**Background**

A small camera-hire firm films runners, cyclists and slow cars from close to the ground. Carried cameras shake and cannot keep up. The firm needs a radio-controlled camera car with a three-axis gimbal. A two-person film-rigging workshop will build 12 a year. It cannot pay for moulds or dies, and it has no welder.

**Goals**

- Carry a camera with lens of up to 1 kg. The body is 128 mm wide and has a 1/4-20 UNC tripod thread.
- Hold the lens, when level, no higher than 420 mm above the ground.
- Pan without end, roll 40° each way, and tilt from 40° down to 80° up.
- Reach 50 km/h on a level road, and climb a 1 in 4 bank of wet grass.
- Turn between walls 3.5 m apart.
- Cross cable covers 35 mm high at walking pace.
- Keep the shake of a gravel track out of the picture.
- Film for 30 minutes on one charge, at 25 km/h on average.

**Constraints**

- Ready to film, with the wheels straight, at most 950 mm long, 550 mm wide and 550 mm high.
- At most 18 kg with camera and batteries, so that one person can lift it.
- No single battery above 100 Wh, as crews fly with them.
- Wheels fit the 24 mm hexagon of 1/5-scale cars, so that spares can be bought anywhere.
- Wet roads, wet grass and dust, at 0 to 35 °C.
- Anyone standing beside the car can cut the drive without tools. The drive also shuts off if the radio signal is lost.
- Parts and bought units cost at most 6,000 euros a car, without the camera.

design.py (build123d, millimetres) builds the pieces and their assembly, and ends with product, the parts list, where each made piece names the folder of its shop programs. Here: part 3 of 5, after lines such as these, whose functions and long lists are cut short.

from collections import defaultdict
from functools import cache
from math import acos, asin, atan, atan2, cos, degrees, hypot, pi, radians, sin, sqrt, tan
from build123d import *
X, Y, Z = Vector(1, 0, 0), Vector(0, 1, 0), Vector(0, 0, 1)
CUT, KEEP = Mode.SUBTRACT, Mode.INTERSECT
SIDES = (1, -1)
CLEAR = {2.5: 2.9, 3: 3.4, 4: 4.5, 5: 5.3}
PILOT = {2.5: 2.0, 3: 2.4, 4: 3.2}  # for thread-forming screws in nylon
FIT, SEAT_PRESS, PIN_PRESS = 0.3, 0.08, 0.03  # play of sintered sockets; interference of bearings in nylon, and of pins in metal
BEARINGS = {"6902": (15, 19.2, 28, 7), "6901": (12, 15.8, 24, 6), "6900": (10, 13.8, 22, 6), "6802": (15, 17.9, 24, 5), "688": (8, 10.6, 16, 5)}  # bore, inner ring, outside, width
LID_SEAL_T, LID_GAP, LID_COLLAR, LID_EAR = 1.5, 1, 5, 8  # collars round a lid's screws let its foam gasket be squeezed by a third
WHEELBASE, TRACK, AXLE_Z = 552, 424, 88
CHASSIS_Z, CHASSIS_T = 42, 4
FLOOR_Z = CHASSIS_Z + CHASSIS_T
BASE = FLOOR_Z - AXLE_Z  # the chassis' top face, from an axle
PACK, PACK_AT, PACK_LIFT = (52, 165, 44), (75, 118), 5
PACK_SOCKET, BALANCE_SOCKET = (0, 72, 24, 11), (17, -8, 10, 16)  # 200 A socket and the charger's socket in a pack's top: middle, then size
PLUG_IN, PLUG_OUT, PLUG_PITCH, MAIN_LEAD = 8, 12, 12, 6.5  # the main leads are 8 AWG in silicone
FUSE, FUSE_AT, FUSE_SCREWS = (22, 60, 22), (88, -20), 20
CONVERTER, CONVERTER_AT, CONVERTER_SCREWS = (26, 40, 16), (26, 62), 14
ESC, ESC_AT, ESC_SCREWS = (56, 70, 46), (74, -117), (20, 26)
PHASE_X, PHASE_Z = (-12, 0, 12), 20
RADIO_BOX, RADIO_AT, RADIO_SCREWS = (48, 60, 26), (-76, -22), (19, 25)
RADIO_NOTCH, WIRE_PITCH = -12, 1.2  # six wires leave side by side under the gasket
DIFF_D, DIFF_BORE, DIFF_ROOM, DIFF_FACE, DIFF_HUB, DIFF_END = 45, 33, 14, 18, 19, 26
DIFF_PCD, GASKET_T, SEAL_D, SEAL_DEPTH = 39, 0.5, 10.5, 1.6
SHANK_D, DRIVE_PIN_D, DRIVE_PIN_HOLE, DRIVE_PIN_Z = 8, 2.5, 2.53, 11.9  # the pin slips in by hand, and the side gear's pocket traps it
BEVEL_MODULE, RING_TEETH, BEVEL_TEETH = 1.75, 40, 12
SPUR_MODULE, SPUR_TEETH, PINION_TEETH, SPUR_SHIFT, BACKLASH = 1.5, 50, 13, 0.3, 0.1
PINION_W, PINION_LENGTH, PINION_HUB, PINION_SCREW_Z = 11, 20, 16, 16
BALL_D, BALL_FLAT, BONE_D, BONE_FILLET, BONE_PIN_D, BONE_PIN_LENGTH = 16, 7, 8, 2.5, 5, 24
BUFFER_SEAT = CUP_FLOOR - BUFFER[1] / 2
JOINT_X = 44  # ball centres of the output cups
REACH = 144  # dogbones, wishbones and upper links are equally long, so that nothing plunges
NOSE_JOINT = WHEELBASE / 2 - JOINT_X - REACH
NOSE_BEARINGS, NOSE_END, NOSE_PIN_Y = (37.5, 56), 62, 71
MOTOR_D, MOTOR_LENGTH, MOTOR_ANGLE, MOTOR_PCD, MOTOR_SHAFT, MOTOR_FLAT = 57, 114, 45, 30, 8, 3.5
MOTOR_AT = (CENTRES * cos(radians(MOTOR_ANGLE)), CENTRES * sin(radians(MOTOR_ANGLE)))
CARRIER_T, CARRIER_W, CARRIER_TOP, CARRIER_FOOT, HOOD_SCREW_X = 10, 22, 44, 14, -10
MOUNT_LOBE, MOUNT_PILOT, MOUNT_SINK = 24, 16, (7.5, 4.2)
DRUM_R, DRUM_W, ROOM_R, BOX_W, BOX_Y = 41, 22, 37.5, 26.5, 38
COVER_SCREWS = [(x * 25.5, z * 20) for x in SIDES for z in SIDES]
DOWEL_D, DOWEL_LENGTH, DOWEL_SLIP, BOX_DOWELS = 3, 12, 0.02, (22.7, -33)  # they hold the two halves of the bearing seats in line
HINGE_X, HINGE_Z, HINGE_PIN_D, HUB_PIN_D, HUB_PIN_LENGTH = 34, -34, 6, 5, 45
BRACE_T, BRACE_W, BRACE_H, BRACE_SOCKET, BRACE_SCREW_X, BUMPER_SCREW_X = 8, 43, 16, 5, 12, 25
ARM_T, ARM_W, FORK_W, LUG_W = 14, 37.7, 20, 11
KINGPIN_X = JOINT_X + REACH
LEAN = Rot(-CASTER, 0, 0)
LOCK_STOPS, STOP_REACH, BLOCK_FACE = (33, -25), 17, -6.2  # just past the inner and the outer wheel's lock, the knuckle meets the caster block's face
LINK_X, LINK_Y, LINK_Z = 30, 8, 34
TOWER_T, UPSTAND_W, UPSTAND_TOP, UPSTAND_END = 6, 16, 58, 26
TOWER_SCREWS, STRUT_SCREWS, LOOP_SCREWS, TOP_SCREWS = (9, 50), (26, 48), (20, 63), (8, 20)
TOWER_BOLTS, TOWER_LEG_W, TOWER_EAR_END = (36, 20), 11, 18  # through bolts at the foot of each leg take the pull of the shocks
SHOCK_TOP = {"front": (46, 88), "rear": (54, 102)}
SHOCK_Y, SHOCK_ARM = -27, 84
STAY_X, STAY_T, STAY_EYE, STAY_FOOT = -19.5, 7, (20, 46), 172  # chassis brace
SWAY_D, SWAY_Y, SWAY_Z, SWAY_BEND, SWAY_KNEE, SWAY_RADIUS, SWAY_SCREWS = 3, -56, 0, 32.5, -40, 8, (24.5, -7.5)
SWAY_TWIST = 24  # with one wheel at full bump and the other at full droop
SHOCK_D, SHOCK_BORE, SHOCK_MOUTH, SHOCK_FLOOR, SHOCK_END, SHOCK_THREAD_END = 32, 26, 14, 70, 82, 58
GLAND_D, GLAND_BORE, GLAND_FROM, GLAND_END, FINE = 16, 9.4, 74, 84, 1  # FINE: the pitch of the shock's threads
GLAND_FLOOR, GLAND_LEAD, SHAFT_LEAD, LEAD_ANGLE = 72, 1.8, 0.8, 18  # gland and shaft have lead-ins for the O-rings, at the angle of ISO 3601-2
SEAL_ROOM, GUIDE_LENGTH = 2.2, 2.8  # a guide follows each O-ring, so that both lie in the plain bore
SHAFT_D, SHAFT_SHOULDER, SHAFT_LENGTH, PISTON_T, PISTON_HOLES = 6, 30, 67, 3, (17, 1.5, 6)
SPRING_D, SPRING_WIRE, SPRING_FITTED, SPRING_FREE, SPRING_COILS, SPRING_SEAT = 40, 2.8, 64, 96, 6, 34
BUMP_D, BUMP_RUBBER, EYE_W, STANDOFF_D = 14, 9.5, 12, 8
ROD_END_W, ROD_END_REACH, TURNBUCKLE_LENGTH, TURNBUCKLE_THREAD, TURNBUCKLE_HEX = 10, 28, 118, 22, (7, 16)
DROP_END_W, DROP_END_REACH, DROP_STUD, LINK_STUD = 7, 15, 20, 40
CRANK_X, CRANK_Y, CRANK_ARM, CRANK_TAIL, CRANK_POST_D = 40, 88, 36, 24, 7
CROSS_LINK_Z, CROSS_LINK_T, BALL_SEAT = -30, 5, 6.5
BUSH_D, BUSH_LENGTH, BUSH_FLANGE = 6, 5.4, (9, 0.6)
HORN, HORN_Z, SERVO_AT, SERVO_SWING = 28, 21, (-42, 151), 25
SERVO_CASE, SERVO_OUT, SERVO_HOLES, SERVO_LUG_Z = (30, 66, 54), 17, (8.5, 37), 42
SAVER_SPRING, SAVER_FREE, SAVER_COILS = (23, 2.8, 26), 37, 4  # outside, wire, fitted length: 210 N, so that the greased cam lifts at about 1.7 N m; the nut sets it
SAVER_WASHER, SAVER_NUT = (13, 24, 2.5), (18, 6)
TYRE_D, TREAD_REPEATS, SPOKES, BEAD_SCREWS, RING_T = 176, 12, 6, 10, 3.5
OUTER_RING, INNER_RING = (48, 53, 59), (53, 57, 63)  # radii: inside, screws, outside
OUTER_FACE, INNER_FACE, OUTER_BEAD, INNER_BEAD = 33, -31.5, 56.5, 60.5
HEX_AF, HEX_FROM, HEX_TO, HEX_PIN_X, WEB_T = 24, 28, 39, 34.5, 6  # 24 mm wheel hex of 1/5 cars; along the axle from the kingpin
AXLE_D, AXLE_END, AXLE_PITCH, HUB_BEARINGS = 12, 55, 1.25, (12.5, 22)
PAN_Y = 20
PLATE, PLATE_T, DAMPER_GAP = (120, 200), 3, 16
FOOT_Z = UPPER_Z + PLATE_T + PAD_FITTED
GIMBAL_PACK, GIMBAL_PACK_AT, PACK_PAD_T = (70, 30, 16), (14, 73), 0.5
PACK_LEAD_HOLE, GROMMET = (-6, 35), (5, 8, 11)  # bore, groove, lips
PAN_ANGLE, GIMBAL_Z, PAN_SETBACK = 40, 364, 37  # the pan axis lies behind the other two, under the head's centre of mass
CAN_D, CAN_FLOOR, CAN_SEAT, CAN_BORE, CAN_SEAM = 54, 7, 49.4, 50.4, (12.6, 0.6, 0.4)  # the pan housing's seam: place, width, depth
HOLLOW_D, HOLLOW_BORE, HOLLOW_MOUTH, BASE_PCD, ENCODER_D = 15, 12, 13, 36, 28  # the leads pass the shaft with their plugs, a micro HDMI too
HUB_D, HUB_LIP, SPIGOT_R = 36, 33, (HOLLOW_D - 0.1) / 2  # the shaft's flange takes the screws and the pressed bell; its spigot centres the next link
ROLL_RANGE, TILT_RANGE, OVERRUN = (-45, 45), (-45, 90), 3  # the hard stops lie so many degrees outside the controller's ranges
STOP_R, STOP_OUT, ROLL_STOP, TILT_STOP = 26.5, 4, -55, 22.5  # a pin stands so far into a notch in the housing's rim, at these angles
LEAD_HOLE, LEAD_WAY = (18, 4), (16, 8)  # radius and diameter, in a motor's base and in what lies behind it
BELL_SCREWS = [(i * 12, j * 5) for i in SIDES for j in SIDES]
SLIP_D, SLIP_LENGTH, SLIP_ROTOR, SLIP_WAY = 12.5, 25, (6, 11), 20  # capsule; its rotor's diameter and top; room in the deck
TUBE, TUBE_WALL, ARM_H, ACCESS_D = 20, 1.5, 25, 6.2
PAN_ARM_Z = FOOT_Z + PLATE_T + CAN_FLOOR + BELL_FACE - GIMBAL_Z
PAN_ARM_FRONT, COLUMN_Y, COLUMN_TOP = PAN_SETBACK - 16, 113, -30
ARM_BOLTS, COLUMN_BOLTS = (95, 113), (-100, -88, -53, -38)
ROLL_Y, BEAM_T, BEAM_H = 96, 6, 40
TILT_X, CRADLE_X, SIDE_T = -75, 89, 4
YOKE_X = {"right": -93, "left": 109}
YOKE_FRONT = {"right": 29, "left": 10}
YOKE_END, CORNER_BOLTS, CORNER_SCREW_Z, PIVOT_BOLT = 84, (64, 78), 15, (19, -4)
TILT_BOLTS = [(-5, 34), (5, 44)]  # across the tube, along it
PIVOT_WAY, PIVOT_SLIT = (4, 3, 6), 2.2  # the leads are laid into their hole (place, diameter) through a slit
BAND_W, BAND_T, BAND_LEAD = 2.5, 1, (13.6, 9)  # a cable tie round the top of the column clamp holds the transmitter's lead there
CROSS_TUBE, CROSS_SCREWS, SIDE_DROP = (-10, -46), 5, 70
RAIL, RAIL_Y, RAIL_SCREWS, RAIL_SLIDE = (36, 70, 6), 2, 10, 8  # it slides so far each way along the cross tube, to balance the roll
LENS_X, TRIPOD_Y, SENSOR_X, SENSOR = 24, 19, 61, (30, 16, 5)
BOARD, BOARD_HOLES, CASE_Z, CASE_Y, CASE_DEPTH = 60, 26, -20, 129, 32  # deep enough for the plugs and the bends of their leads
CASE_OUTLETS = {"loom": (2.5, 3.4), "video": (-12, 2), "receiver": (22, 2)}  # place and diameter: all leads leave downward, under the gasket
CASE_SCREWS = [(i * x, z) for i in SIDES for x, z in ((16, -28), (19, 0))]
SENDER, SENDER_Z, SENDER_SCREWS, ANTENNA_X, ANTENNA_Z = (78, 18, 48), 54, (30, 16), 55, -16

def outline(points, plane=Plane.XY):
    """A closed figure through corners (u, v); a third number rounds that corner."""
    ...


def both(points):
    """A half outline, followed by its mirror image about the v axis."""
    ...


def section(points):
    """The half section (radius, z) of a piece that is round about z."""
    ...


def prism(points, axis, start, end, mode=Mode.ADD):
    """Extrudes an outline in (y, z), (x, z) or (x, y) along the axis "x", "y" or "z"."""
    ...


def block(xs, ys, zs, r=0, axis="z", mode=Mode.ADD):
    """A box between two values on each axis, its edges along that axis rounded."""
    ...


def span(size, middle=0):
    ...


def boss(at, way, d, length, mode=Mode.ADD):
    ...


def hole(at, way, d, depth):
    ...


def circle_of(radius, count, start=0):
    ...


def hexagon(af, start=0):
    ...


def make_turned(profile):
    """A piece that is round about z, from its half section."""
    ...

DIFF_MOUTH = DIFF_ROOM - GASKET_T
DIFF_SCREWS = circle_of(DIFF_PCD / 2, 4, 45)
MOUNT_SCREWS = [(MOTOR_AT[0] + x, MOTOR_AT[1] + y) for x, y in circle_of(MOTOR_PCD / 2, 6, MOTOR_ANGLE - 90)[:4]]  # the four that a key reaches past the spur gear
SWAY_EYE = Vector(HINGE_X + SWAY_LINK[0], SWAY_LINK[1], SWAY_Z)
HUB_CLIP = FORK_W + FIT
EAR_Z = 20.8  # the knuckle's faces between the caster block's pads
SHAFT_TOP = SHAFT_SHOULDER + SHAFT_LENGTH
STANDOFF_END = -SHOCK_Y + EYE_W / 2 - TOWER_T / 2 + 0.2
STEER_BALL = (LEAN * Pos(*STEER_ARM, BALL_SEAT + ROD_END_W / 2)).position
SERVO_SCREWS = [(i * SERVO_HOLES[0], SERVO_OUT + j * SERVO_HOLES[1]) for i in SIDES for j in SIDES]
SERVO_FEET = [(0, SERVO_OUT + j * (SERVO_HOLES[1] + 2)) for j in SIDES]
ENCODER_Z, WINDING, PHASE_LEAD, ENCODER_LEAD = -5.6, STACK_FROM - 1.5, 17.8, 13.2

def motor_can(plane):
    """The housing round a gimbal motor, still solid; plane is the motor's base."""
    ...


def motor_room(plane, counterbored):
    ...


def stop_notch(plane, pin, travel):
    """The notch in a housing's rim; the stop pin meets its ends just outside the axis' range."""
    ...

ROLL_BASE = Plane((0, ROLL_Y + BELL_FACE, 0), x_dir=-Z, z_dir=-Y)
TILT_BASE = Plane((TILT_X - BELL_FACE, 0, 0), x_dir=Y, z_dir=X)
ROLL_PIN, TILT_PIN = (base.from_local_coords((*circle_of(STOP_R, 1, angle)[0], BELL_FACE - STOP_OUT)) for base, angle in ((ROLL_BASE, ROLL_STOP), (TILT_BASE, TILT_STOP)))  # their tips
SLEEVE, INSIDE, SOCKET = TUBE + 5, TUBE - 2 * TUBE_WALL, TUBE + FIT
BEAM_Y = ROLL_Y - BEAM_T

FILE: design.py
def make_cable_tie():
    """Drawn tight round the column clamp and one lead, its tail cut short."""
    half, (x, y) = SLEEVE / 2, BAND_LEAD
    inside = outline([(-half, -half), (half, -half), (x + 1.1, y - 0.6), (x + 1.1, y + 0.6), (half, half), (-half, half)])
    with BuildPart() as tie:
        with BuildSketch():
            add(inside)
            offset(amount=BAND_T)
            add(inside, mode=CUT)
        extrude(amount=BAND_W)
        block((-half - 4, -half), (-half, 4.5 - half), span(4.5, BAND_W / 2), 0.8)
        block((-half - 7, -half), span(BAND_T, 2 - half), (0, BAND_W))
    return tie.part


def make_roll_housing():
    with BuildPart() as housing:
        motor_can(ROLL_BASE)
        prism(both([(SLEEVE / 2 + 2, -60, 2), (20, -46, 6), (20, -15)]), "y", COLUMN_Y - SLEEVE / 2, CASE_Y)
        motor_room(ROLL_BASE, True)
        stop_notch(ROLL_BASE, ROLL_STOP, ROLL_RANGE)
        block(span(SOCKET), span(SOCKET, COLUMN_Y), (-61, COLUMN_TOP), mode=CUT)
        for z in COLUMN_BOLTS[2:]:
            hole((-20, COLUMN_Y, z), X, CLEAR[3], 40)
            for s in SIDES:
                hole((s * SLEEVE / 2, COLUMN_Y, z), s * X, 9.5, 10)
        for x, z in CASE_SCREWS:
            hole((x, CASE_Y, z), -Y, PILOT[3], CAN_FLOOR)
    return housing.part


BOARD_SCREWS = [(i * BOARD_HOLES, j * BOARD_HOLES) for i in SIDES for j in SIDES]
BOARD_WAYS = [(0, -CASE_Z, HOLLOW_MOUTH), (0, -CASE_Z - LEAD_WAY[0], LEAD_WAY[1])]  # place and diameter
SOCKETS = {"loom": (-CASE_OUTLETS["loom"][0], -23), "roll motor": (15, 3), "tilt motor": (15, 25), "tilt encoder": (-14.5, 25), "motion sensor": (-14.5, 18), "receiver": (-14.5, 11), "roll encoder": (-14.5, 4)}
CASE_W = BOARD + 6
CASE_EARS = [(i * (CASE_W / 2 + 2.5), CASE_Z + j * 20) for i, j in ((1, 1), (-1, 1), (1, -1), (-1, -1))]
SENDER_HOLES = [(i * SENDER_SCREWS[0], j * SENDER_SCREWS[1]) for i in SIDES for j in SIDES]


def make_controller_case():
    """Behind the roll motor; its floor runs on upward to carry the video transmitter."""
    rim = CASE_Y + CASE_DEPTH
    with BuildPart() as case:
        prism(both([(26, 0), (26, 20, 6), (36, 30, 6), (36, SENDER_Z + SENDER[2] / 2 - 2, 6)]), "y", CASE_Y, CASE_Y + 3)
        block(span(CASE_W), (CASE_Y, rim), span(CASE_W, CASE_Z), 4, "y")
        for x, z in CASE_EARS:
            boss((x, rim, z), -Y, LID_EAR, 12)
        block(span(CASE_W - 4), (CASE_Y + 2, rim), span(CASE_W - 4, CASE_Z), 2, "y", CUT)
        for x, z in BOARD_SCREWS:
            boss((x, CASE_Y, CASE_Z + z), Y, 6.5, 8)
            hole((x, CASE_Y + 1, CASE_Z + z), Y, PILOT[3], 7)
        for x, z in CASE_EARS:
            boss((x, rim, z), Y, LID_COLLAR, LID_GAP)
            hole((x, rim + LID_GAP, z), -Y, PILOT[3], 10)
        for x, z in CASE_SCREWS + [(x, SENDER_Z + z) for x, z in SENDER_HOLES]:
            hole((x, CASE_Y, z), Y, CLEAR[3], 3)
        block(span(HOLLOW_MOUTH + 1), (CASE_Y, CASE_Y + 2), (-LEAD_HOLE[0] - 4, HOLLOW_MOUTH / 2 + 0.5), 5, "y", CUT)  # way for the looms, which the roll housing covers
        for x, d in CASE_OUTLETS.values():
            block(span(d + 0.2, x), (rim - d - 0.1, rim + d), span(4, CASE_Z - CASE_W / 2 + 1), d / 2, mode=CUT)
    return case.part


def make_controller_gasket():
    """It lies flat, as it is cut."""
    with BuildPart() as gasket:
        block(span(CASE_W), span(CASE_W, CASE_Z), (0, LID_SEAL_T), 4)
        for x, y in CASE_EARS:
            boss((x, y, 0), Z, LID_EAR, LID_SEAL_T)
        block(span(CASE_W - 4), span(CASE_W - 4, CASE_Z), (0, LID_SEAL_T), 2, mode=CUT)
        with Locations(*CASE_EARS):
            Hole(LID_COLLAR / 2)
    return gasket.part


def make_controller_lid():
    with BuildPart() as lid:
        block(span(CASE_W), (0, 2), span(CASE_W, CASE_Z), 4, "y")
        for x, z in CASE_EARS:
            boss((x, 0, z), Y, LID_EAR, 2)
            hole((x, 0, z), Y, CLEAR[3], 2)
    return lid.part


def make_controller_board():
    with BuildPart() as board:
        block(span(BOARD), span(BOARD), (0, 1.6))
        with Locations(*BOARD_SCREWS):
            Hole(1.6)
        for x, y, d in BOARD_WAYS:
            hole((x, y, 0), Z, d, 1.6)
    return board.part


def make_transmitter():
    """Its back is y = 0; the antennas screw onto SMA sockets on its ears."""
    w, depth, height = SENDER
    with BuildPart() as sender:
        block(span(w), (-depth, 0), span(height), 3, "y")
        for z in range(-18, 19, 6):
            block(span(w - 16), (-depth, 1 - depth), span(2, z), mode=CUT)
        for s in SIDES:
            block((s * (w / 2 - 4), s * (ANTENNA_X + 5)), span(10, -depth / 2), (ANTENNA_Z - 6, ANTENNA_Z), 2)
            boss((s * ANTENNA_X, -depth / 2, ANTENNA_Z), Z, 6.35, 7)
        for x, z in SENDER_HOLES:
            hole((x, 0, z), -Y, 3, 7)
    return sender.part


def make_antenna():
    with BuildPart() as antenna:
        prism(both([(6, 14), (10, 26, 10), (10.5, 84, 4), (0, 89)]), "y", -2.2, 2.2)
        boss((0, -3.5, 13), Y, 16, 7)
        boss((0, 0, 0), Z, 9, 9)
        for s in SIDES:
            block(span(12), (s * 1.7, s * 3), (34, 80), 2, "y", CUT)
            hole((0, s * 2.7, 13), s * Y, 9, 1)
        hole((0, 0, 0), Z, 6.35, 7)
    return antenna.part


BEAM_HOLES = [*BELL_SCREWS, *[(x, s * CORNER_SCREW_Z) for x in YOKE_X.values() for s in SIDES]]


def make_yoke_beam():
    with BuildPart() as beam:
        block((YOKE_X["right"] - SLEEVE / 2, YOKE_X["left"] + SLEEVE / 2), span(BEAM_H), (0, BEAM_T), 4)
        for xs in ((YOKE_X["right"] - 6, -26), (26, YOKE_X["left"] + 6)):
            block(xs, span(18), (0, BEAM_T), 6, mode=CUT)
        Hole(HOLLOW_D / 2)
        with Locations(*BEAM_HOLES):
            Hole(CLEAR[3] / 2)
        hole((ROLL_PIN.X, ROLL_PIN.Z, 0), Z, DOWEL_D - PIN_PRESS, BEAM_T)
    return beam.part


def make_yoke_corner():
    with BuildPart() as corner:
        prism([(BEAM_Y, -BEAM_H / 2), (BEAM_Y, BEAM_H / 2), (BEAM_Y - 9, BEAM_H / 2, 2), (BEAM_Y - 9, SLEEVE / 2), (CORNER_BOLTS[0] - 6, SLEEVE / 2), (CORNER_BOLTS[0] - 6, -SLEEVE / 2),
               (BEAM_Y - 9, -SLEEVE / 2), (BEAM_Y - 9, -BEAM_H / 2, 2)], "x", *span(SLEEVE))
        block(span(SOCKET), (0, YOKE_END), span(SOCKET), mode=CUT)
        block(span(SLEEVE), (YOKE_END - 0.5, BEAM_Y), span(12), mode=CUT)  # way for the looms
        for y in CORNER_BOLTS:
            hole((0, y, -SLEEVE / 2), Z, CLEAR[3], SLEEVE)
        for s in SIDES:
            hole((0, BEAM_Y, s * CORNER_SCREW_Z), -Y, PILOT[3], 9)
    return corner.part


def make_tilt_housing():
    x = YOKE_X["right"]
    with BuildPart() as housing:
        motor_can(TILT_BASE)
        block(span(SLEEVE, x), (15, TILT_BOLTS[1][1] + 6), span(SLEEVE))
        motor_room(TILT_BASE, True)
        stop_notch(TILT_BASE, TILT_STOP, (-TILT_RANGE[1], -TILT_RANGE[0]))
        block(span(SOCKET, x), (YOKE_FRONT["right"], ROLL_Y), span(SOCKET), mode=CUT)
        for u, y in TILT_BOLTS:
            hole((x + u, y, -SLEEVE / 2), Z, CLEAR[3], SLEEVE)
    return housing.part


def make_pivot_block():
    """Plugs the left tube and holds the bearing of the cradle's free side."""
    front, (x, z, d) = YOKE_FRONT["left"], PIVOT_WAY
    with BuildPart() as pivot:
        block(span(TUBE + 2), (-14, front), span(TUBE + 2), 1.5, "y")
        block(span(INSIDE - FIT), (front, PIVOT_BOLT[0] + 6), span(INSIDE - FIT), 1, "y")
        hole((-TUBE / 2 - 1, 0, 0), X, BEARINGS["688"][2] - SEAT_PRESS, BEARINGS["688"][3])
        hole((-TUBE / 2 - 1, 0, 0), X, 13, 7)
        hole((x, -14, z), Y, d, 50)
        block(span(PIVOT_SLIT, x), (-14, YOKE_END), (z, TUBE), mode=CUT)
        hole((-TUBE / 2, *PIVOT_BOLT), X, CLEAR[3], TUBE)
    return pivot.part


PIVOT_SEAT = YOKE_X["left"] - TUBE / 2 - 1 - CRADLE_X - SIDE_T
PIVOT_STUB = [(0, -1.5), (SPIGOT_R - 0.3, -1.5), (SPIGOT_R, -1.2), (SPIGOT_R, 0), (17, 0), (17, 4), (5.2, 4), (5.2, PIVOT_SEAT), (4, PIVOT_SEAT), (4, PIVOT_SEAT + 5.5), (3.5, PIVOT_SEAT + 6), (0, PIVOT_SEAT + 6)]


def make_pivot_stub():
    with BuildPart() as stub:
        revolve(section(PIVOT_STUB), Axis.Z)
        with Locations(*BELL_SCREWS):
            Hole(1.5)
    return stub.part


def make_side_plate():
    """The slot lets the cross tube slide up and down for balance."""
    y = CROSS_TUBE[0]
    with BuildPart() as plate:
        prism([(18, 25, 17), (-20, 25, 17), (y - 11, -SIDE_DROP, 8), (y + 11, -SIDE_DROP, 8), (y + 11, -30, 20), (18, -14, 14)], "z", 0, SIDE_T)
        with BuildSketch():
            SlotCenterPoint((TILT_PIN.Y / 2, TILT_PIN.Z / 2), (TILT_PIN.Y, TILT_PIN.Z), 3 * DOWEL_D)
        extrude(amount=SIDE_T)
        hole((TILT_PIN.Y, TILT_PIN.Z, 0), Z, DOWEL_D - PIN_PRESS, SIDE_T)
        block(span(CLEAR[3], y), (8 - SIDE_DROP, -30), (0, SIDE_T), 1.6, mode=CUT)
        Hole(HOLLOW_D / 2)
        with Locations(*BELL_SCREWS):
            Hole(CLEAR[3] / 2)
    return plate.part


def make_tube_plug():
    with BuildPart() as plug:
        block(span(INSIDE - FIT), span(INSIDE - FIT), (0, 14), 1)
        chamfer(plug.faces().sort_by(Axis.Z)[-1].edges(), 0.5)
        with GridLocations(0, 2 * CROSS_SCREWS, 1, 2):
            Hole(PILOT[3] / 2)
    return plug.part


RAIL_SLOT = (TRIPOD_Y - RAIL_Y + 1, 22, 6.6)  # middle, length, width: for a 1/4-20 UNC tripod screw
RAIL_HOLES = [(s * RAIL_SCREWS, CROSS_TUBE[0] - RAIL_Y) for s in SIDES]
RAIL_GROOVES = (9, 8, 20, 3)  # place, width, length, depth


def make_camera_plate():
    w, length, t = RAIL
    with BuildPart() as rail:
        block(span(w), span(length), (0, t), 3)
        with BuildSketch():
            with Locations((0, RAIL_SLOT[0])):
                SlotOverall(*RAIL_SLOT[1:], rotation=90)
        extrude(amount=t, mode=CUT)
        for s in SIDES:
            block(span(RAIL_GROOVES[1], s * RAIL_GROOVES[0]), span(2 * RAIL_GROOVES[2], -length / 2), (t - RAIL_GROOVES[3], t), 3.5, mode=CUT)
        with Locations(*RAIL_HOLES):
            Hole(1.5)
    return rail.part


def make_motion_sensor():
    length, w, height = SENSOR
    with BuildPart() as sensor:
        block(span(length), span(w), (0, height), 3)
        fillet(sensor.faces().sort_by(Axis.Z)[-1].edges(), 1)
    return sensor.part


# ---------------------------------------------------------------- camera, from its tripod socket
LENS_Z, LENS_MOUNT = 38, -22


def make_camera():
    with BuildPart() as camera:
        prism([(-83, 0, 3), (45, 0, 3), (45, 66, 4), (-30, 66), (-83, 63, 6)], "y", -18, 18)
        prism([(-83, 10), (-83, -44, 13), (-50, -44, 13), (-47, -10)], "z", 0, 57)
        prism(both([(28, 60), (14, 88, 3)]), "y", -24, 20)
        prism([(-25, 72), (-25, 92), (-13, 92)], "x", -30, 30, CUT)
        block(span(21), (-8, 12), (88, 91))  # accessory shoe
        block(span(34), (20, 30), (62, 85), 6, "y")  # eyecup
        block((-40, 38), (18, 22), (4, 56), 2, "y")  # screen
        boss((0, -18, LENS_Z), -Y, 66, -18 - LENS_MOUNT)
        for x, y, d, top in ((-40, 2, 19, 74), (-70, 6, 17, 70), (-67, -29, 13, 61)):  # dials and shutter button
            boss((x, y, 55), Z, d, top - 55)
        boss((-29, -18, 14), -Y, 9, 4)  # lens release
        for x in (-83, 45):
            boss((x - 4, -4, 54), X, 7, 8)  # strap lugs
        hole((0, LENS_MOUNT, LENS_Z), -Y, 70, 10)
        hole((0, 0, 0), Z, 6.35, 7)
    return camera.part


def make_tripod_screw():
    with BuildPart() as screw:
        boss((0, 0, 0), -Z, 6.35, 11)
        boss((0, 0, 0), Z, 12, 3)
        prism(hexagon(4), "z", 1, 3, CUT)
    return screw.part

def make_lens():
    ribs = [p for z in range(14, 36, 4) for p in ((34, z), (33.3, z), (33.3, z + 1.5), (34, z + 1.5))]
    return make_turned([(0, 0), (31, 0), (31, 5), (34, 8), *ribs, (34, 42), (32, 44), (32, 52), (28, 55), (28, 64), (25.5, 64), (25.5, 61), (20, 60), (16, 56), (0, 56)])


def make_lens_glass():
    return make_turned([(0, 56), (15, 56), (15, 57), (5, 60, 30), (0, 60)])


# ---------------------------------------------------------------- putting it together
PLACES, BODIES = defaultdict(list), defaultdict(list, frame=[])
JOINS, JOINTS, LOOPS, COUPLES, SPRINGS, STOPS, CABLES = [], [], [], [], [], [], []


def on(origin, z=Z, x=None):
    """The place of a piece whose own z (and x) point these ways."""
    return Plane(origin, x_dir=x, z_dir=z).location


class Bench:
    """A group that is built aside: the place of each copy, the body that it moves with, and its way in."""

    def __init__(self, name, frame=Location(), body="frame"):
        self.name, self.frame, self.body, self.steps = name, frame, body, []

    def beside(self, name, place=Location(), body=None):
        return Bench(f"{self.name} {name}", self.frame * place, body or self.body)

    def point(self, local):
        return [round(v, 4) for v in (self.frame * Pos(*local)).position]

    def way(self, local):
        return [round(v, 6) for v in (self.frame * Pos(*local)).position - self.frame.position]

    def copy(self, piece, place, body=None):
        PLACES[piece].append(self.frame * place)
        name = f"{piece}-{len(PLACES[piece])}"
        BODIES[body or self.body].append(name)
        return name

    def step(self, names, way=None, travel=40, **words):
        if isinstance(way, list):
            words["path"] = [self.way(move) for move in way]
        elif way is not None:
            words.update({"from": self.way(way), "travel": travel})
        self.steps.append({"put": names, **words})

    def put(self, piece, place=Location(), way=None, travel=40, body=None, joins=(), **words):
        name = self.copy(piece, place, body)
        self.step([name], way, travel, **words)
        JOINS.extend([name, other, how] for other, how in joins)
        return name

    def screws(self, piece, points, out, body=None, travel=50):
        names = [self.copy(piece, on(point, out), body) for point in points]
        self.step(names, out, travel)
        return names

    def bolts(self, piece, points, out, grip):
        self.screws(piece, points, out)
        self.screws("Lock nut M3", [Vector(point) - out * grip for point in points], -out)

    def unit(self, parts, place, way=None, travel=40):
        names = [self.copy(piece, place, body) for piece, body in parts]
        self.step(names, way, travel)
        return names

    def bearing(self, size, place, way, inner, outer, travel=40):
        return self.unit([(f"Bearing {size} inner", inner), (f"Bearing {size} outer", outer)], place, way, travel)

    def take(self, group, way=None, travel=80):
        self.steps.append({"group": group.name, "steps": group.steps})
        self.step([f"@{group.name}"], way, travel)

    def joint(self, name, kind, parent, child, at, axis, **words):
        JOINTS.append({"name": name, "type": kind, "on": parent, "moves": child, "at": self.point(at), "axis": self.way(axis), **words})

    def ball_loop(self, first, second, at):
        LOOPS.append({"type": "ball", "between": [first, second], "at": self.point(at)})

    def cable(self, d, finish, *way, bend=4):
        """A lead through corners that are bent to so many diameters at most; from a body's name on, it lies on that body."""
        body, corners = self.body, []
        for item in way:
            if isinstance(item, str):
                body = item
            else:
                corners.append((body, Vector(item)))
        runs = [b - a for (_, a), (_, b) in zip(corners, corners[1:])]
        turns = [0, *[tan(radians(a.get_angle(b)) / 2) for a, b in zip(runs, runs[1:])], 0]
        room = [0.99 * run.length / max(a + b, 0.01) for run, a, b in zip(runs, turns, turns[1:])]
        backs = [0, *[turn * min(bend * d, a, b) for turn, a, b in zip(turns[1:], room, room[1:])], 0]
        through = []
        for k, run in enumerate(runs):
            along, straight = run.normalized(), run.length - backs[k] - backs[k + 1]
            ends = [(k, backs[k]), (k + 1, -backs[k + 1])]
            for n, back in ends if straight > 1 else [ends[k == len(runs) - 1]]:
                through.append([corners[n][0], self.point(corners[n][1] + along * back), self.way(along)])
        CABLES.append({"d": d, "finish": finish, "through": through})


def differential(parent, place, lid_piece, body):
    """Gives the group and its lid."""
    bench, cases = parent.beside("differential", place, body), []
    lid = bench.beside("lid")
    for half, piece, out in ((lid, lid_piece, Z), (bench, "Differential cup", -Z)):
        case, end = half.put(piece), on((0, 0, 0), out, X)
        JOINS.append([half.bearing("6902", end * Pos(0, 0, DIFF_HUB), out, body, "frame")[0], case, "press"])
        half.put("Output cup", end, out)
        half.put("Output seal", end * Pos(0, 0, DIFF_ROOM + SEAL_DEPTH / 2), -out)
        half.put("Thrust shim", end * Pos(0, 0, DIFF_ROOM - 0.55), -out)
        half.put("Drive pin", end * on((-6, 0, DRIVE_PIN_Z), X), [X * 10.1, -out * 40])
        half.put("Side gear", end, -out)
        cases.append(case)
    for turn in (Location(), Rot(0, 0, 90) * Rot(180, 0, 0)):
        spider = bench.beside(f"spider {len(PLACES['Cross pin'])}", turn)
        spider.put("Cross pin")
        for s in SIDES:
            spider.put("Planet gear", on((0, 0, 0), s * X, Y), s * X)
        bench.take(spider, Z)
    # The cup is now filled to over its cross pins with 11 ml of silicone oil, which oils the gears and limits slip: 10,000 cSt in the axles, 30,000 cSt in the centre
    bench.put("Gasket", Pos(0, 0, DIFF_MOUTH), Z)
    bench.take(lid, Z)
    bench.screws("Sunk screw M3x12", [(x, y, DIFF_FACE) for x, y in DIFF_SCREWS], Z)
    for out in (Z, -Z) if lid_piece == "Ring gear" else ():  # the shims pass over the output cups, so the mesh is set with the differential closed
        bench.put("Mesh shim", on(out * DIFF_END, out), out, body="frame")
    return bench, cases[0]


def dogbone(parent, name, start, way, across, body):
    bench = parent.beside(name, on(start, way, across), body)
    bone = bench.put("Dogbone")
    pins = [bench.put("Dogbone pin", on((-BONE_PIN_LENGTH / 2, 0, z), X), X, joins=[(bone, "press")]) for z in (0, REACH)]
    return bench, bone, pins[1]


LINKS = {  # the rod, where its origin lies from the middle, and the eye and ball at each end
    "turnbuckle": ("Turnbuckle", -TURNBUCKLE_LENGTH / 2, ("Ball link", "Pivot ball"), ("Ball link left-hand", "Pivot ball left-hand")),
    "drag": ("Link stud", LINK_STUD / 2, ("Ball link", "Pivot ball"), ("Ball link", "Pivot ball")),
    "drop": ("Drop link stud", DROP_STUD / 2, ("Drop link end", "Drop link ball"), ("Drop link end", "Drop link ball")),
}


def link(parent, kind, ends, pins, body, carriers):
    """A rod between two ball links, whose balls' bores lie along the pins."""
    (rod, origin, *pieces), (first, second) = LINKS[kind], map(Vector, ends)
    bench, along = parent.beside(body, body=body), (second - first).normalized()
    bench.put(rod, on((first + second) / 2 + along * origin, along))
    for (eye, ball), at, way, pin, carrier in zip(pieces, ends, (along, -along), pins, carriers):
        bench.step([bench.copy(eye, on(at, way.cross(pin).cross(way), way)), bench.copy(ball, on(at, pin), carrier)], -way)
    parent.joint(body, "ball", carriers[0], body, first, pins[0])
    parent.ball_loop(body, carriers[1], second)
    return bench


def arm_angle(top, length):
    """The wishbone's angle above level at which the shock is so long."""
    dx, dz = top[0] - HINGE_X, top[1] - HINGE_Z
    return degrees(atan2(dz, dx) - acos((dx * dx + dz * dz + SHOCK_ARM**2 - length**2) / (2 * hypot(dx, dz) * SHOCK_ARM)))


def shock(parent, corner, side, top):
    """Gives the group, and the wishbone's range between piston and bump rubber."""
    eye, foot = Vector(side * top[0], SHOCK_Y, top[1]), Vector(side * (HINGE_X + SHOCK_ARM), SHOCK_Y, HINGE_Z)
    length, barrel, rod, arm = (foot - eye).length, f"{corner} shock", f"{corner} shock shaft", f"{corner} wishbone"
    bench, low = parent.beside(f"shock {side}", on(eye, foot - eye, Y.cross(foot - eye)), barrel), on((0, 0, length), -Z, X)
    body = bench.put("Shock body")
    bench.put("Preload collar", Pos(0, 0, length - SPRING_SEAT - SPRING_FITTED), -Z, 80)  # screwed on from the mouth, where the thread begins
    for z in (GLAND_FLOOR, GLAND_FLOOR + SEAL_ROOM + GUIDE_LENGTH):
        bench.put("Shaft seal", Pos(0, 0, z + SEAL_ROOM / 2), Z)
        bench.put("Shaft guide", Pos(0, 0, z + SEAL_ROOM), Z)
    gland = bench.put("Gland cap", Location(), Z)
    plunger = bench.beside("plunger", low, rod)
    plunger.put("Shock shaft")
    piston = plunger.put("Piston", Pos(0, 0, SHAFT_TOP), Z)
    plunger.put("Lock nut M4", Pos(0, 0, SHAFT_TOP + PISTON_T), Z)
    bench.take(plunger, -Z, 130)
    # The body is now filled with 25 ml of silicone oil of 200 cSt, and bled by working the piston: about 0.6 of critical damping at the wheel
    for piece in ("Bladder", "Shock eye", "Cap nut"):
        bench.put(piece, Location(), -Z)
    rubber = bench.put("Bump rubber", low * Pos(0, 0, SHAFT_SHOULDER), Z, body=rod)
    spring = bench.put("Shock spring", low * Pos(0, 0, SPRING_SEAT), Z, 100)
    bench.put("Spring seat", low, Z, body=rod)
    bench.unit([("Ball link", rod), ("Pivot ball", arm)], low * on((0, 0, 0), Y, Z), Z)
    bench.put("Shock standoff", on((0, -SHOCK_Y - TOWER_T / 2, 0), -Y), Y, body="frame")
    droop, bump = SHOCK_FLOOR - (length - SHAFT_TOP), length - SHAFT_SHOULDER - BUMP_RUBBER - GLAND_END
    travel = [round(arm_angle(top, length + droop), 2), round(arm_angle(top, length - bump), 2)]
    bench.joint(barrel, "hinge", "frame", barrel, (0, 0, 0), Y)
    bench.joint(f"{corner} stroke", "slide", barrel, rod, (0, 0, SHOCK_FLOOR), Z, range=[round(-bump, 2), round(droop, 2)])
    bench.ball_loop(rod, arm, (0, 0, length))
    SPRINGS.append({"copy": spring, "from": [barrel, bench.point((0, 0, length - SPRING_SEAT - SPRING_FITTED))], "to": [rod, bench.point((0, 0, length - SPRING_SEAT))]})
    STOPS.extend([{"joint": arm, "at": travel[0], "between": [piston, body]}, {"joint": arm, "at": travel[1], "between": [rubber, gland]}])
    return bench, travel


def wheel_turn(steered):
    """The front wheels stand one tooth of the ring gear on, so that their drive pins lie square to the kingpins."""
    return Rot(-360 / RING_TEETH * steered, 0, 0)


def hub(parent, corner, side, steered):
    """Gives the group and its axle."""
    carrier, wheel = f"{corner} hub", f"{corner} wheel"
    holder = f"{corner} knuckle" if steered else carrier
    outer = parent.beside(f"hub {side}", Pos(side * KINGPIN_X, 0, 0), carrier)
    bench = outer.beside("knuckle", body=holder) if steered else outer
    out, along, kingpin = side * X, wheel_turn(steered) * on((0, 0, 0), side * X, Y), Plane(LEAN).z_dir
    housing = bench.put("Knuckle", LEAN * Rot(0, 90 - 90 * side, 0)) if steered else bench.put(f"Upright {corner.split()[1]}")
    for x, way in zip(HUB_BEARINGS, (-out, out)):
        JOINS.append([bench.bearing("6901", along * Pos(0, 0, x), way, wheel, holder)[1], housing, "press"])
    axle = bench.put("Axle", along, -out, 80, wheel)
    bench.put("Hub shim", along * Pos(0, 0, HEX_FROM), out, body=wheel)
    hexagon_hub = bench.put("Hex hub", along * Rot(0, 0, 90), out, body=wheel)
    bench.put("Hex pin", along * on((-11, 0, HEX_PIN_X), X), Plane(along).x_dir, body=wheel, joins=[(hexagon_hub, "press")])
    if steered:
        caster = outer.put(f"Caster block {corner.split()[1]}", LEAN)
        outer.take(bench, out)
        for way in (kingpin, -kingpin):
            outer.put("Pivot bush", on(way * EAR_Z, way), way, body=holder)
            outer.screws("Forming screw M4x14", [way * (EAR_Z + BUSH_LENGTH + BUSH_FLANGE[1])], way, holder)
        STOPS.extend({"joint": f"{corner} kingpin", "at": side * angle, "between": [housing, caster]} for angle in LOCK_STOPS)
    parent.joint(carrier, "hinge", f"{corner} wishbone", carrier, (side * (HINGE_X + REACH), 0, HINGE_Z), Y)
    if steered:
        outer.joint(f"{corner} kingpin", "hinge", carrier, holder, (0, 0, 0), kingpin)
    Bench("").joint(wheel, "hinge", holder, wheel, outer.point(out * 20), X)
    return outer, axle


def axle_module(end, frame):
    bench, crown, steered = Bench(end, frame), f"{end} differential", end == "front"
    corners = {s: f"{end} {'left' if (s > 0) == steered else 'right'}" for s in SIDES}
    bulkhead = bench.put("Bulkhead")
    for y, way in zip(NOSE_BEARINGS, (-Y, Y)):
        JOINS.append([bench.bearing("6900", on((0, y, 0), Y), way, "centre drive", "frame", 70)[1], bulkhead, "press"])
    bench.put("Pinion shim", on((0, NOSE_BEARINGS[0], 0), -Y), -Y, 60, "centre drive")
    pinion = bench.put("Bevel pinion", on((0, 0, 0), Y, X) * Rot(0, 0, -180 / BEVEL_TEETH), -Y, 100, "centre drive")
    cup = bench.put("Pinion cup", on((0, 0, 0), Y, X), Y, body="centre drive")
    bench.put("Pinion pin", on((-9, NOSE_PIN_Y, 0), X), X, body="centre drive", joins=[(cup, "press")])
    bench.put("Cup buffer", on((0, NOSE_JOINT - BUFFER_SEAT, 0), Y), Y, body="centre drive")
    across = Plane(wheel_turn(steered)).y_dir
    gears, ring = differential(bench, on((0, 0, 0), -X, across), "Ring gear", crown)
    bench.take(gears, -Y)
    Bench("").joint(crown, "hinge", "frame", crown, bench.point((0, 0, 0)), X)
    COUPLES.append({"follows": crown, "drive": "centre drive", "ratio": BEVEL_TEETH / RING_TEETH, "between": [ring, pinion]})
    for s in SIDES:
        bench.put("Gearbox dowel", on((s * BOX_DOWELS[0], -DOWEL_LENGTH / 2, BOX_DOWELS[1]), Y), -Y, joins=[(bulkhead, "press")])
    # Ring gear and pinion are coated with 5 g of lithium grease with molybdenum disulphide, NLGI 2
    bench.put("Gearbox cover", Location(), -Y, 60)
    bench.screws("Forming screw M4x20", [(x, -10, z) for x, z in COVER_SCREWS], -Y, travel=70)
    bench.put("Tower " + end, on((0, TOWER_T / 2, 0), -Y, X), Z, 90)
    bench.screws("Forming screw M4x16", [(s * TOWER_SCREWS[0], -TOWER_T / 2, TOWER_SCREWS[1]) for s in SIDES], -Y)
    for piece, y, out in (("Button screw M4x30", -TOWER_T / 2, -Y), ("Washer M4", TOWER_EAR_END, Y), ("Lock nut M4", TOWER_EAR_END + 0.8, Y)):
        bench.screws(piece, [(s * TOWER_BOLTS[0], y, TOWER_BOLTS[1]) for s in SIDES], out)

    def brace(way):
        bench.put("Pin brace", on((0, way * BOX_Y, HINGE_Z), way * Y, -way * X), way * Y, 70)
        bench.screws("Sunk forming screw M4x20", [(s * BRACE_SCREW_X, way * (BOX_Y + BRACE_T), HINGE_Z) for s in SIDES], way * Y, travel=70)

    brace(1)
    arms, travels = {}, {}
    for side, corner in corners.items():
        arm, shaft, wheel = f"{corner} wishbone", f"{corner} half shaft", f"{corner} wheel"
        bench.put("Hinge pin", on((side * HINGE_X, -42.5, HINGE_Z), Y), -Y, 100)
        arms[side] = bench.put("Wishbone", Pos(side * HINGE_X, 0, HINGE_Z) * Rot(0, 90 - 90 * side, 0), -Y, 100, arm)
        damper, travel = shock(bench, corner, side, SHOCK_TOP[end])
        travels[side] = damper
        bench.joint(arm, "hinge", "frame", arm, (side * HINGE_X, 0, HINGE_Z), -side * Y, range=travel, lifted=True)
        bones, bone, pin = dogbone(bench, f"half shaft {side}", (side * JOINT_X, 0, 0), side * X, across, shaft)
        bones.put("Boot", joins=[(bone, "press")], in_place="opened")  # stretched over ball and pin, it grips the shank
        bench.take(bones, side * X)
        carrier, axle = hub(bench, corner, side, steered)
        bench.take(carrier, side * X)
        hub_pin = bench.put("Hub pin", on((side * (HINGE_X + REACH), 0, HINGE_Z), Y), -Y, 50, arm)
        for s in SIDES:
            bench.put("Hub clip", on((side * (HINGE_X + REACH), s * HUB_CLIP, HINGE_Z), s * Y, Z), -Z, 15, arm, joins=[(hub_pin, "snap")])
        bench.joint(shaft, "ball", crown, shaft, (side * JOINT_X, 0, 0), X)
        LOOPS.append({"type": "slot", "between": [shaft, wheel], "at": bench.point((side * KINGPIN_X, 0, 0)), "axis": bench.way(across), "along": bench.way(X)})
        COUPLES.append({"follows": wheel, "drive": crown, "ratio": 1, "between": [axle, pin]})
        balls = [(side * x, LINK_Y, LINK_Z) for x in (LINK_X, LINK_X + REACH)]
        bench.take(link(bench, "turnbuckle", balls, (Y, Y), f"{corner} upper link", ("frame", f"{corner} hub")), Y)
        bench.screws("Button screw M4x16", [Vector(balls[0]) + Y * ROD_END_W / 2], Y)
        bench.screws("Forming screw M4x20", [Vector(balls[1]) + Y * ROD_END_W / 2], Y, f"{corner} hub")
    brace(-1)

    # The anti-roll bar turns freely in its clamp when both wheels rise, and twists between its two legs when one does.
    legs = {side: f"{corner} bar leg" for side, corner in corners.items()}
    for side, corner in corners.items():
        balls, arm = [(side * SWAY_EYE.X, SWAY_EYE.Y, z) for z in (HINGE_Z, SWAY_Z)], f"{corner} wishbone"
        bench.take(link(bench, "drop", balls, (Y, Y), f"{corner} drop link", (arm, legs[side])), Z, 60)
        bench.screws("Forming screw M3x25", [(side * SWAY_EYE.X, -ARM_W, HINGE_Z)], -Y, arm)
    bar = bench.put("Anti-roll bar", Location(), -Y, body=legs[1], joins=[(BODIES[leg][0], "glue") for leg in legs.values()])  # its two balls are set with retaining compound; the eyes snap off them
    bench.joint(legs[1], "hinge", "frame", legs[1], (SWAY_SCREWS[0], SWAY_Y, SWAY_Z), X)
    bench.joint(legs[-1], "hinge", legs[1], legs[-1], (0, SWAY_Y, SWAY_Z), X, flexes=bar, range=[-SWAY_TWIST, SWAY_TWIST])
    tips = [[leg, bench.point((side * SWAY_EYE.X, SWAY_EYE.Y, SWAY_Z))] for side, leg in legs.items()]
    SPRINGS.append({"copy": bar, "from": tips[0], "to": tips[1]})
    bench.put("Bar clamp", Location(), -Y)
    bench.screws("Forming screw M3x12", [(s * SWAY_SCREWS[0], SWAY_Y - 4, SWAY_SCREWS[1]) for s in SIDES], -Y)
    for side, corner in corners.items():
        (x, z), arm = SHOCK_TOP[end], f"{corner} wishbone"
        bench.take(travels[side], Vector(side * (x - HINGE_X - SHOCK_ARM), 0, z - HINGE_Z).normalized(), 200)
        bench.screws("Forming screw M4x25", [(side * (HINGE_X + SHOCK_ARM), -ARM_W, HINGE_Z)], -Y, arm)
        bench.screws("Cap screw M5x45", [(side * x, TOWER_T / 2, z)], Y, travel=60)
        bench.screws("Washer M5", [(side * x, -TOWER_T / 2 - STANDOFF_END, z)], -Y)
        bench.screws("Lock nut M5", [(side * x, -TOWER_T / 2 - STANDOFF_END - 1, z)], -Y)
    bench.put("Bumper", Location(), -Y, 90)
    bench.screws("Button screw M4x12", [(s * BUMPER_SCREW_X, -BOX_Y - BRACE_T - 5, HINGE_Z) for s in SIDES], -Y)
    bench.put("Nose loop" if steered else "Wing mount", Location(), [-Y * 3, Z * 120])
    bench.screws("Forming screw M4x16", [(s * x, TOWER_T / 2, z) for s in SIDES for x, z in (STRUT_SCREWS, LOOP_SCREWS)], Y)
    return bench


def centre_drive(car):
    bench = car.beside("centre drive", on((0, 0, AXLE_Z), -Y, X))
    bench.put("Motor mount", Pos(0, 0, DIFF_HUB))
    face = on((*MOTOR_AT, DIFF_HUB + CARRIER_T), -Z, X)
    mesh = MOTOR_ANGLE * (1 + SPUR_TEETH / PINION_TEETH) + 180 + 180 / PINION_TEETH
    turned = face * Rot(0, 0, -mesh)
    motor = [bench.copy("Drive motor", face), bench.copy("Drive rotor", turned, "motor")]
    bench.step(motor, Z)
    bench.screws("Cap screw M4x12", [(x, y, DIFF_HUB + MOUNT_SINK[1]) for x, y in MOUNT_SCREWS], -Z)
    seat = turned * Pos(0, 0, DIFF_HUB + CARRIER_T - DIFF_FACE - 0.5)
    pinion = bench.put("Motor pinion", seat, -Z, body="motor")
    grub = seat * on((MOTOR_FLAT + 5, 0, PINION_SCREW_Z), X)
    bench.screws("Set screw M4x5", [grub.position], Plane(grub).z_dir, "motor", 10)
    gears, spur = differential(bench, Location(), "Spur gear", "centre drive")
    bench.take(gears, -Z, 90)
    bench.put("Centre carrier", on((0, 0, -DIFF_HUB), -Z, -X), -Z)
    for s in SIDES:
        bench.put("Cup buffer", Pos(0, 0, s * (JOINT_X - BUFFER_SEAT)), s * Z, body="centre drive")
    bench.put("Gear cover", Rot(-90, 0, 0), Y, 80)
    for piece, s in (("Button screw M4x12", 1), ("Forming screw M4x14", -1)):
        bench.screws(piece, [(HOOD_SCREW_X, CARRIER_TOP + 3, s * (DIFF_HUB + CARRIER_T / 2))], Y)
    car.joint("motor", "hinge", "frame", "motor", bench.point((*MOTOR_AT, 60)), Y)
    car.joint("centre drive", "hinge", "frame", "centre drive", (0, 0, AXLE_Z), Y)
    COUPLES.insert(0, {"follows": "centre drive", "drive": "motor", "ratio": -PINION_TEETH / SPUR_TEETH, "between": [spur, pinion]})
    return bench


def chassis_brace(station):
    station.put("Chassis brace", Location(), [-X * 3, Z * 150])
    station.screws("Forming screw M4x20", [(STAY_X - STAY_T / 2, *STAY_EYE)], -X, travel=25)
    station.screws("Sunk forming screw M4x16", [(STAY_X, STAY_FOOT, BASE - CHASSIS_T)], -Z)


def steering(bench):
    """Built on the chassis, in the front module's frame."""
    cranks, under = {1: "left bellcrank", -1: "right bellcrank"}, BASE - CHASSIS_T
    bench.screws("Crank post", [(s * CRANK_X, CRANK_Y, BASE) for s in SIDES], Z)
    bench.screws("Sunk screw M4x12", [(s * CRANK_X, CRANK_Y, under) for s in SIDES], -Z)
    saver, tail = bench.beside("servo saver", Pos(-CRANK_X, CRANK_Y, 0), cranks[-1]), CRANK_Y + CRANK_TAIL
    sleeve, spring_top = saver.put("Saver sleeve"), HORN_Z + SAVER_SPRING[2]
    saver.put("Saver crank", Location(), Z, 110, joins=[(sleeve, "press")])
    saver.put("Saver arm", Location(), Z, 60)
    for piece, z in (("Saver spring", HORN_Z), ("Saver washer", spring_top), ("Saver nut", spring_top + SAVER_WASHER[2])):
        saver.put(piece, Pos(0, 0, z), Z, 60)
    bench.take(saver, Z, 130)
    bench.put("Bellcrank", Pos(CRANK_X, CRANK_Y, 0), Z, 130, cranks[1])
    bench.put("Cross link", Pos(0, tail, CROSS_LINK_Z + 0.2), [Y * 15, X * 180], body="cross link")
    for s, crank in cranks.items():
        bench.put("Pivot bush", Pos(s * CRANK_X, tail, CROSS_LINK_Z), Z, body=crank)
        bench.screws("Forming screw M4x14", [(s * CRANK_X, tail, CROSS_LINK_Z + BUSH_LENGTH + BUSH_FLANGE[1])], Z, crank)
        bench.joint(crank, "hinge", "frame", crank, (s * CRANK_X, CRANK_Y, 0), Z)
    bench.joint("cross link", "hinge", cranks[-1], "cross link", (-CRANK_X, tail, CROSS_LINK_Z + 2), Z)
    LOOPS.append({"between": ["cross link", cranks[1]], "at": bench.point((CRANK_X, tail, CROSS_LINK_Z + 2)), "axis": [0, 0, 1]})
    chassis_brace(bench)
    for s, corner in ((1, "front left"), (-1, "front right")):
        balls = [(s * CRANK_X, CRANK_Y - CRANK_ARM, STEER_BALL.Z), (s * (KINGPIN_X + STEER_BALL.X), STEER_BALL.Y, STEER_BALL.Z)]
        pins, carriers = (Z, Plane(LEAN).z_dir), (cranks[s], f"{corner} knuckle")
        bench.take(link(bench, "turnbuckle", balls, pins, f"{corner} tie rod", carriers), Z, 120)
        for ball, pin, carrier in zip(balls, pins, carriers):
            bench.screws("Forming screw M4x20", [Vector(ball) + pin * ROD_END_W / 2], pin, carrier)
    seat = Pos(*SERVO_AT, BASE)
    bench.put("Servo mount", seat, Z)
    bench.screws("Sunk forming screw M4x16", [(SERVO_AT[0] + x, SERVO_AT[1] + y, under) for x, y in SERVO_FEET], -Z)
    bench.unit([("Servo", "frame"), ("Servo horn", "servo horn")], seat, Z, 80)
    bench.screws("Forming screw M3x12", [(SERVO_AT[0] + x, SERVO_AT[1] + y, BASE + SERVO_LUG_Z + 3) for x, y in SERVO_SCREWS], Z)
    bench.joint("steering", "hinge", "frame", "servo horn", (*SERVO_AT, HORN_Z - 10), Z, range=[-SERVO_SWING, SERVO_SWING])
    balls = [(SERVO_AT[0] - HORN, SERVO_AT[1], HORN_Z + ROD_END_W / 2), (-CRANK_X - HORN, CRANK_Y, HORN_Z + ROD_END_W / 2)]
    bench.take(link(bench, "drag", balls, (Z, Z), "drag link", ("servo horn", cranks[-1])), Z)
    bench.screws("Button screw M4x16", [Vector(balls[0]) + Z * ROD_END_W / 2], Z, "servo horn")
    bench.screws("Forming screw M4x18", [Vector(balls[1]) + Z * ROD_END_W / 2], Z, cranks[-1])
    bench.put("Stiffener", Pos(0, 0, UPSTAND_TOP), Z)
    bench.screws("Button screw M4x12", [(s * CRANK_X, CRANK_Y, UPSTAND_TOP + PLATE_T) for s in SIDES], Z)
    bench.put("Body mount", Pos(0, 0, UPSTAND_TOP + PLATE_T), Z, 60)
    bench.screws("Forming screw M4x18", [(s * TOP_SCREWS[0], TOP_SCREWS[1], UPSTAND_TOP + PLATE_T + 6) for s in SIDES], Z)


def wheel(parent, corner, side):
    bench = parent.beside(f"wheel {side}", wheel_turn("front" in corner) * on((side * TRACK / 2, 0, 0), side * X, Y), f"{corner} wheel")
    bench.put("Rim")
    cover = bench.beside("tyre")
    tyre = cover.put("Tyre")  # the insert is folded into it, and both are stretched over the rim
    cover.put("Tyre insert", Location(), Z, 80)
    bench.take(cover, Z, 100)
    for piece, radii, face, out in (("Outer bead ring", OUTER_RING, OUTER_FACE, Z), ("Inner bead ring", INNER_RING, INNER_FACE, -Z)):
        bench.put(piece, on((0, 0, face), out, X), out)
        bench.screws("Forming screw M2.5x8", [Vector(x, y, face) + out * (RING_T - 1.5) for x, y in circle_of(radii[1], BEAD_SCREWS)], out, travel=15)
    parent.take(bench, side * X, 100)
    parent.put("Wheel nut", on((side * (KINGPIN_X + HEX_TO + WEB_T), 0, 0), side * X, Y), side * X, body=bench.body)
    return [bench.body, tyre]


PLUG = on((134, 112, 66), (0.25, 0.75, -0.55), X)
RED_LEAD, BLACK_LEAD = "#b3202a rubber", "black rubber"


def car_leads(car):
    plug, (x, y), pole = Plane(PLUG).from_local_coords, ESC_AT, PLUG_PITCH / 2
    tail, top, inlet, socket = PACK_AT[1] + PACK_SOCKET[1], FLOOR_Z + PACK_LIFT + PACK[2] + PLUG_OUT, y + ESC[1] / 2, FLOOR_Z + 9
    (inner, outer), (fuse_front, fuse_rear) = span(PLUG_PITCH, PACK_AT[0]), span(FUSE[1], FUSE_AT[1])
    car.cable(MAIN_LEAD, RED_LEAD, (outer, tail, top), (outer, tail, 136), (88, 160, 156), (88, 50, 156), (100, -4, 124), (134, 16, 118), plug((-pole, 0, -60)), plug((-pole, 0, 0)), bend=8)
    car.cable(MAIN_LEAD, BLACK_LEAD, plug((pole, 0, 0)), plug((pole, 0, -70)), (FUSE_AT[0], 30, 114), (FUSE_AT[0], 31, 58), (FUSE_AT[0], fuse_rear, 58), bend=8)
    car.cable(MAIN_LEAD, RED_LEAD, (FUSE_AT[0], fuse_front, 58), (FUSE_AT[0], inlet, 58))
    car.cable(MAIN_LEAD, BLACK_LEAD, (inner, tail, top), (inner, tail, 128), (88, 244, 150), (-inner, 228, 150), (-inner, tail, 132), (-inner, tail, top), bend=5)
    car.cable(MAIN_LEAD, BLACK_LEAD, (-outer, tail, top), (-outer, tail, 135), (-50, 60, 104), (-50, -50, 104), (-10, -54, 58), (58, -54, 58), (58, inlet, 58))
    back, front = -DIFF_HUB - CARRIER_T - MOTOR_LENGTH, y - ESC[1] / 2 - 3
    for (u, v), phase in zip(circle_of(19, 12, -60), PHASE_X):
        u, v = MOTOR_AT[0] + u, AXLE_Z + MOTOR_AT[1] + v
        car.cable(MAIN_LEAD, BLACK_LEAD, (u, back, v), (u, front - 21, v), (x + phase, front - 21, FLOOR_Z + PHASE_Z), (x + phase, front, FLOOR_Z + PHASE_Z))
    notch, (servo, throttle) = FLOOR_Z + RADIO_BOX[2] - WIRE_PITCH / 2, span(3 * WIRE_PITCH, RADIO_AT[1] + RADIO_NOTCH)
    for finish, k in ((RED_LEAD, -WIRE_PITCH), (BLACK_LEAD, 0), ("white rubber", WIRE_PITCH)):
        car.cable(1.1, finish, (-78, throttle + k, socket), (-78, throttle + k, notch), (-38 + k, throttle + k, notch), (-24, -44 + k, 50), (32 + k, -44 + k, 50), (32 + k, -95 + k, 52), (x - ESC[0] / 2, -95 + k, 52), bend=7)
        car.cable(1.1, finish, (-72, servo + k, socket), (-72, servo + k, notch), (-44 + k, servo + k, notch), (-18 + k, -62, 50), (-18 + k, -84 - k, 54), (SERVO_AT[0] + SERVO_CASE[0] / 2, -84 - k, 54), bend=7)
    (u, v), low = CONVERTER_AT, FLOOR_Z + 4
    side, lid = u + CONVERTER[0] / 2, FLOOR_Z + CONVERTER[2]
    car.cable(1.8, RED_LEAD, (FUSE_AT[0] - 6, fuse_front, low), (FUSE_AT[0] - 6, fuse_front - 7, low), (61, fuse_front - 7, low), (61, 27, low), (side + 5.5, 27, low), (side + 5.5, v + 2, low), (side, v + 2, low))
    car.cable(1.8, BLACK_LEAD, (58, inlet, low + 2), (58, 24, low + 2), (side + 5.5, 24, low + 2), (side + 5.5, v - 2, low + 2), (side, v - 2, low + 2))
    for finish, shift in ((RED_LEAD, 0), (BLACK_LEAD, 2.5)):
        car.cable(1.8, finish, (u, v + 6 + shift, lid), (u, v + 6 + shift, 116), (100 + shift, 118 + shift, 128), (94 + shift, 58, 176), (34, 42 - shift, 179), (4.4, PAN_Y + 4.4, 178 + shift), bend=20)


def foot_leads(foot):
    (x, y), face, capsule = PACK_LEAD_HOLE, GIMBAL_PACK_AT[1] - GIMBAL_PACK[1] / 2, SLIP_D / 2
    base, height = PLATE_T + CAN_FLOOR, PLATE_T + PACK_PAD_T + GIMBAL_PACK[2] / 2
    for finish, s in ((RED_LEAD, 1), (BLACK_LEAD, -1)):
        foot.cable(1.6, finish, (x + s, face - PLUG_OUT, height), (x + s, y, height), (x + s, y, -10), (s, 18, -10), (s, capsule, -10))
    foot.cable(2, BLACK_LEAD, (PHASE_LEAD, 0, base + WINDING), (PHASE_LEAD, 0, -12), (capsule, 0, -12))
    foot.cable(1.2, BLACK_LEAD, (ENCODER_LEAD, 0, base + ENCODER_Z), (ENCODER_LEAD, 0, -8), (capsule, 0, -8))


def head_looms(head):
    """In the controller's case each lead rises straight for the height of its plug before it bends."""
    face, over, slip = CASE_Y + 9.6, CASE_Y + 26, FOOT_Z + SLIP_ROTOR[1] - GIMBAL_Z
    roll, tilt, run = ROLL_BASE.origin.Y, TILT_BASE.origin.X, BEAM_Y - 3.5
    loom, video, radio = ((x, CASE_Y + CASE_DEPTH - d / 2 + 0.2) for x, d in CASE_OUTLETS.values())

    def socket(name, height=over):
        u, v = SOCKETS[name]
        return (-u, face, CASE_Z + v), (-u, height, CASE_Z + v)

    def through_roll_shaft(x, z, height=over):
        return (x, height, z), "yoke", (x, run, z)

    def through_left_tube(x, z):
        return (YOKE_X["left"] + x, run, z), (YOKE_X["left"] + x, 50, 3)

    arm, pan, cap, left = PAN_ARM_Z + ARM_H / 2, PAN_SETBACK, PAN_ARM_FRONT, YOKE_X["left"]
    bottom, port, tied = SENDER_Z - SENDER[2] / 2, CROSS_TUBE[1] + TUBE / 2 + RAIL[2] + 35, (BAND_LEAD[0], COLUMN_Y + BAND_LEAD[1])
    head.cable(3.4, BLACK_LEAD, (0, pan + 1.4, slip), (0, pan + 1.4, arm + 3.5), (0, cap - 16, arm + 3.5), (22, cap - 16, arm - 7), (18, 90, arm - 4), (17, loom[1], arm), (*loom, -75), *socket("loom", loom[1])[::-1], bend=3.05)
    head.cable(2, BLACK_LEAD, (0, pan - 1.8, slip), (0, pan - 1.8, arm), (0, cap - 11, arm), (16, cap - 11, arm - 9), (16, 90, arm - 8), (*tied, arm - 8), (*tied, -72), (34, 120, -56), (34, 120, bottom))
    head.cable(2, BLACK_LEAD, *socket("roll motor"), (0, over, -PHASE_LEAD), (0, roll - WINDING, -PHASE_LEAD))
    head.cable(1.2, BLACK_LEAD, *socket("roll encoder"), (0, over, -ENCODER_LEAD), (0, roll - ENCODER_Z, -ENCODER_LEAD))
    head.cable(2, BLACK_LEAD, *socket("receiver", radio[1]), (*radio, -30), (*radio, -62), (48, radio[1], -58), (48, radio[1], 20), (8, radio[1], SENDER_Z - 12), (8, CASE_Y + 10, SENDER_Z - 12))
    head.cable(2, BLACK_LEAD, *socket("tilt motor"), *through_roll_shaft(-2, -2), (tilt - 14, run, -1.2), (tilt - 14, PHASE_LEAD, 0), (tilt + WINDING, PHASE_LEAD, 0), bend=3.3)
    head.cable(1.2, BLACK_LEAD, *socket("tilt encoder"), *through_roll_shaft(-2, 4), (tilt - 14, run, 1.5), (tilt - 16, ENCODER_LEAD, 0), (tilt + ENCODER_Z, ENCODER_LEAD, 0))
    y, z = CROSS_TUBE[0], CROSS_TUBE[1] - TUBE / 2 - SENSOR[2] / 2
    head.cable(2, BLACK_LEAD, *socket("motion sensor"), *through_roll_shaft(1.8, -2), *through_left_tube(2.9, -1.2), (left + 3, -24, 3), (left + 9, -24, 24),
               "cradle", (CRADLE_X - 1, -26, 26), (CRADLE_X - 5, 5, 0), (CRADLE_X - 5, 5, z), (12, 5, z), (12, y, z - 9), (36, y, z), (SENSOR_X - SENSOR[0] / 2, y, z), bend=3.6)
    head.cable(2, BLACK_LEAD, (-33, 120, bottom), (-33, 120, bottom - 12), (-56, 145, 10), (-56, 145, -58), (*video, -62), (*video, -30), *through_roll_shaft(1.8, 1, video[1]), *through_left_tube(5.1, 1.3), (left + 5, -28, 3), (left + 13, -28, 29),
               "cradle", (CRADLE_X - 5, -18, 33), (CRADLE_X - 7, TRIPOD_Y, port), (LENS_X + 45, TRIPOD_Y, port), bend=3.6)
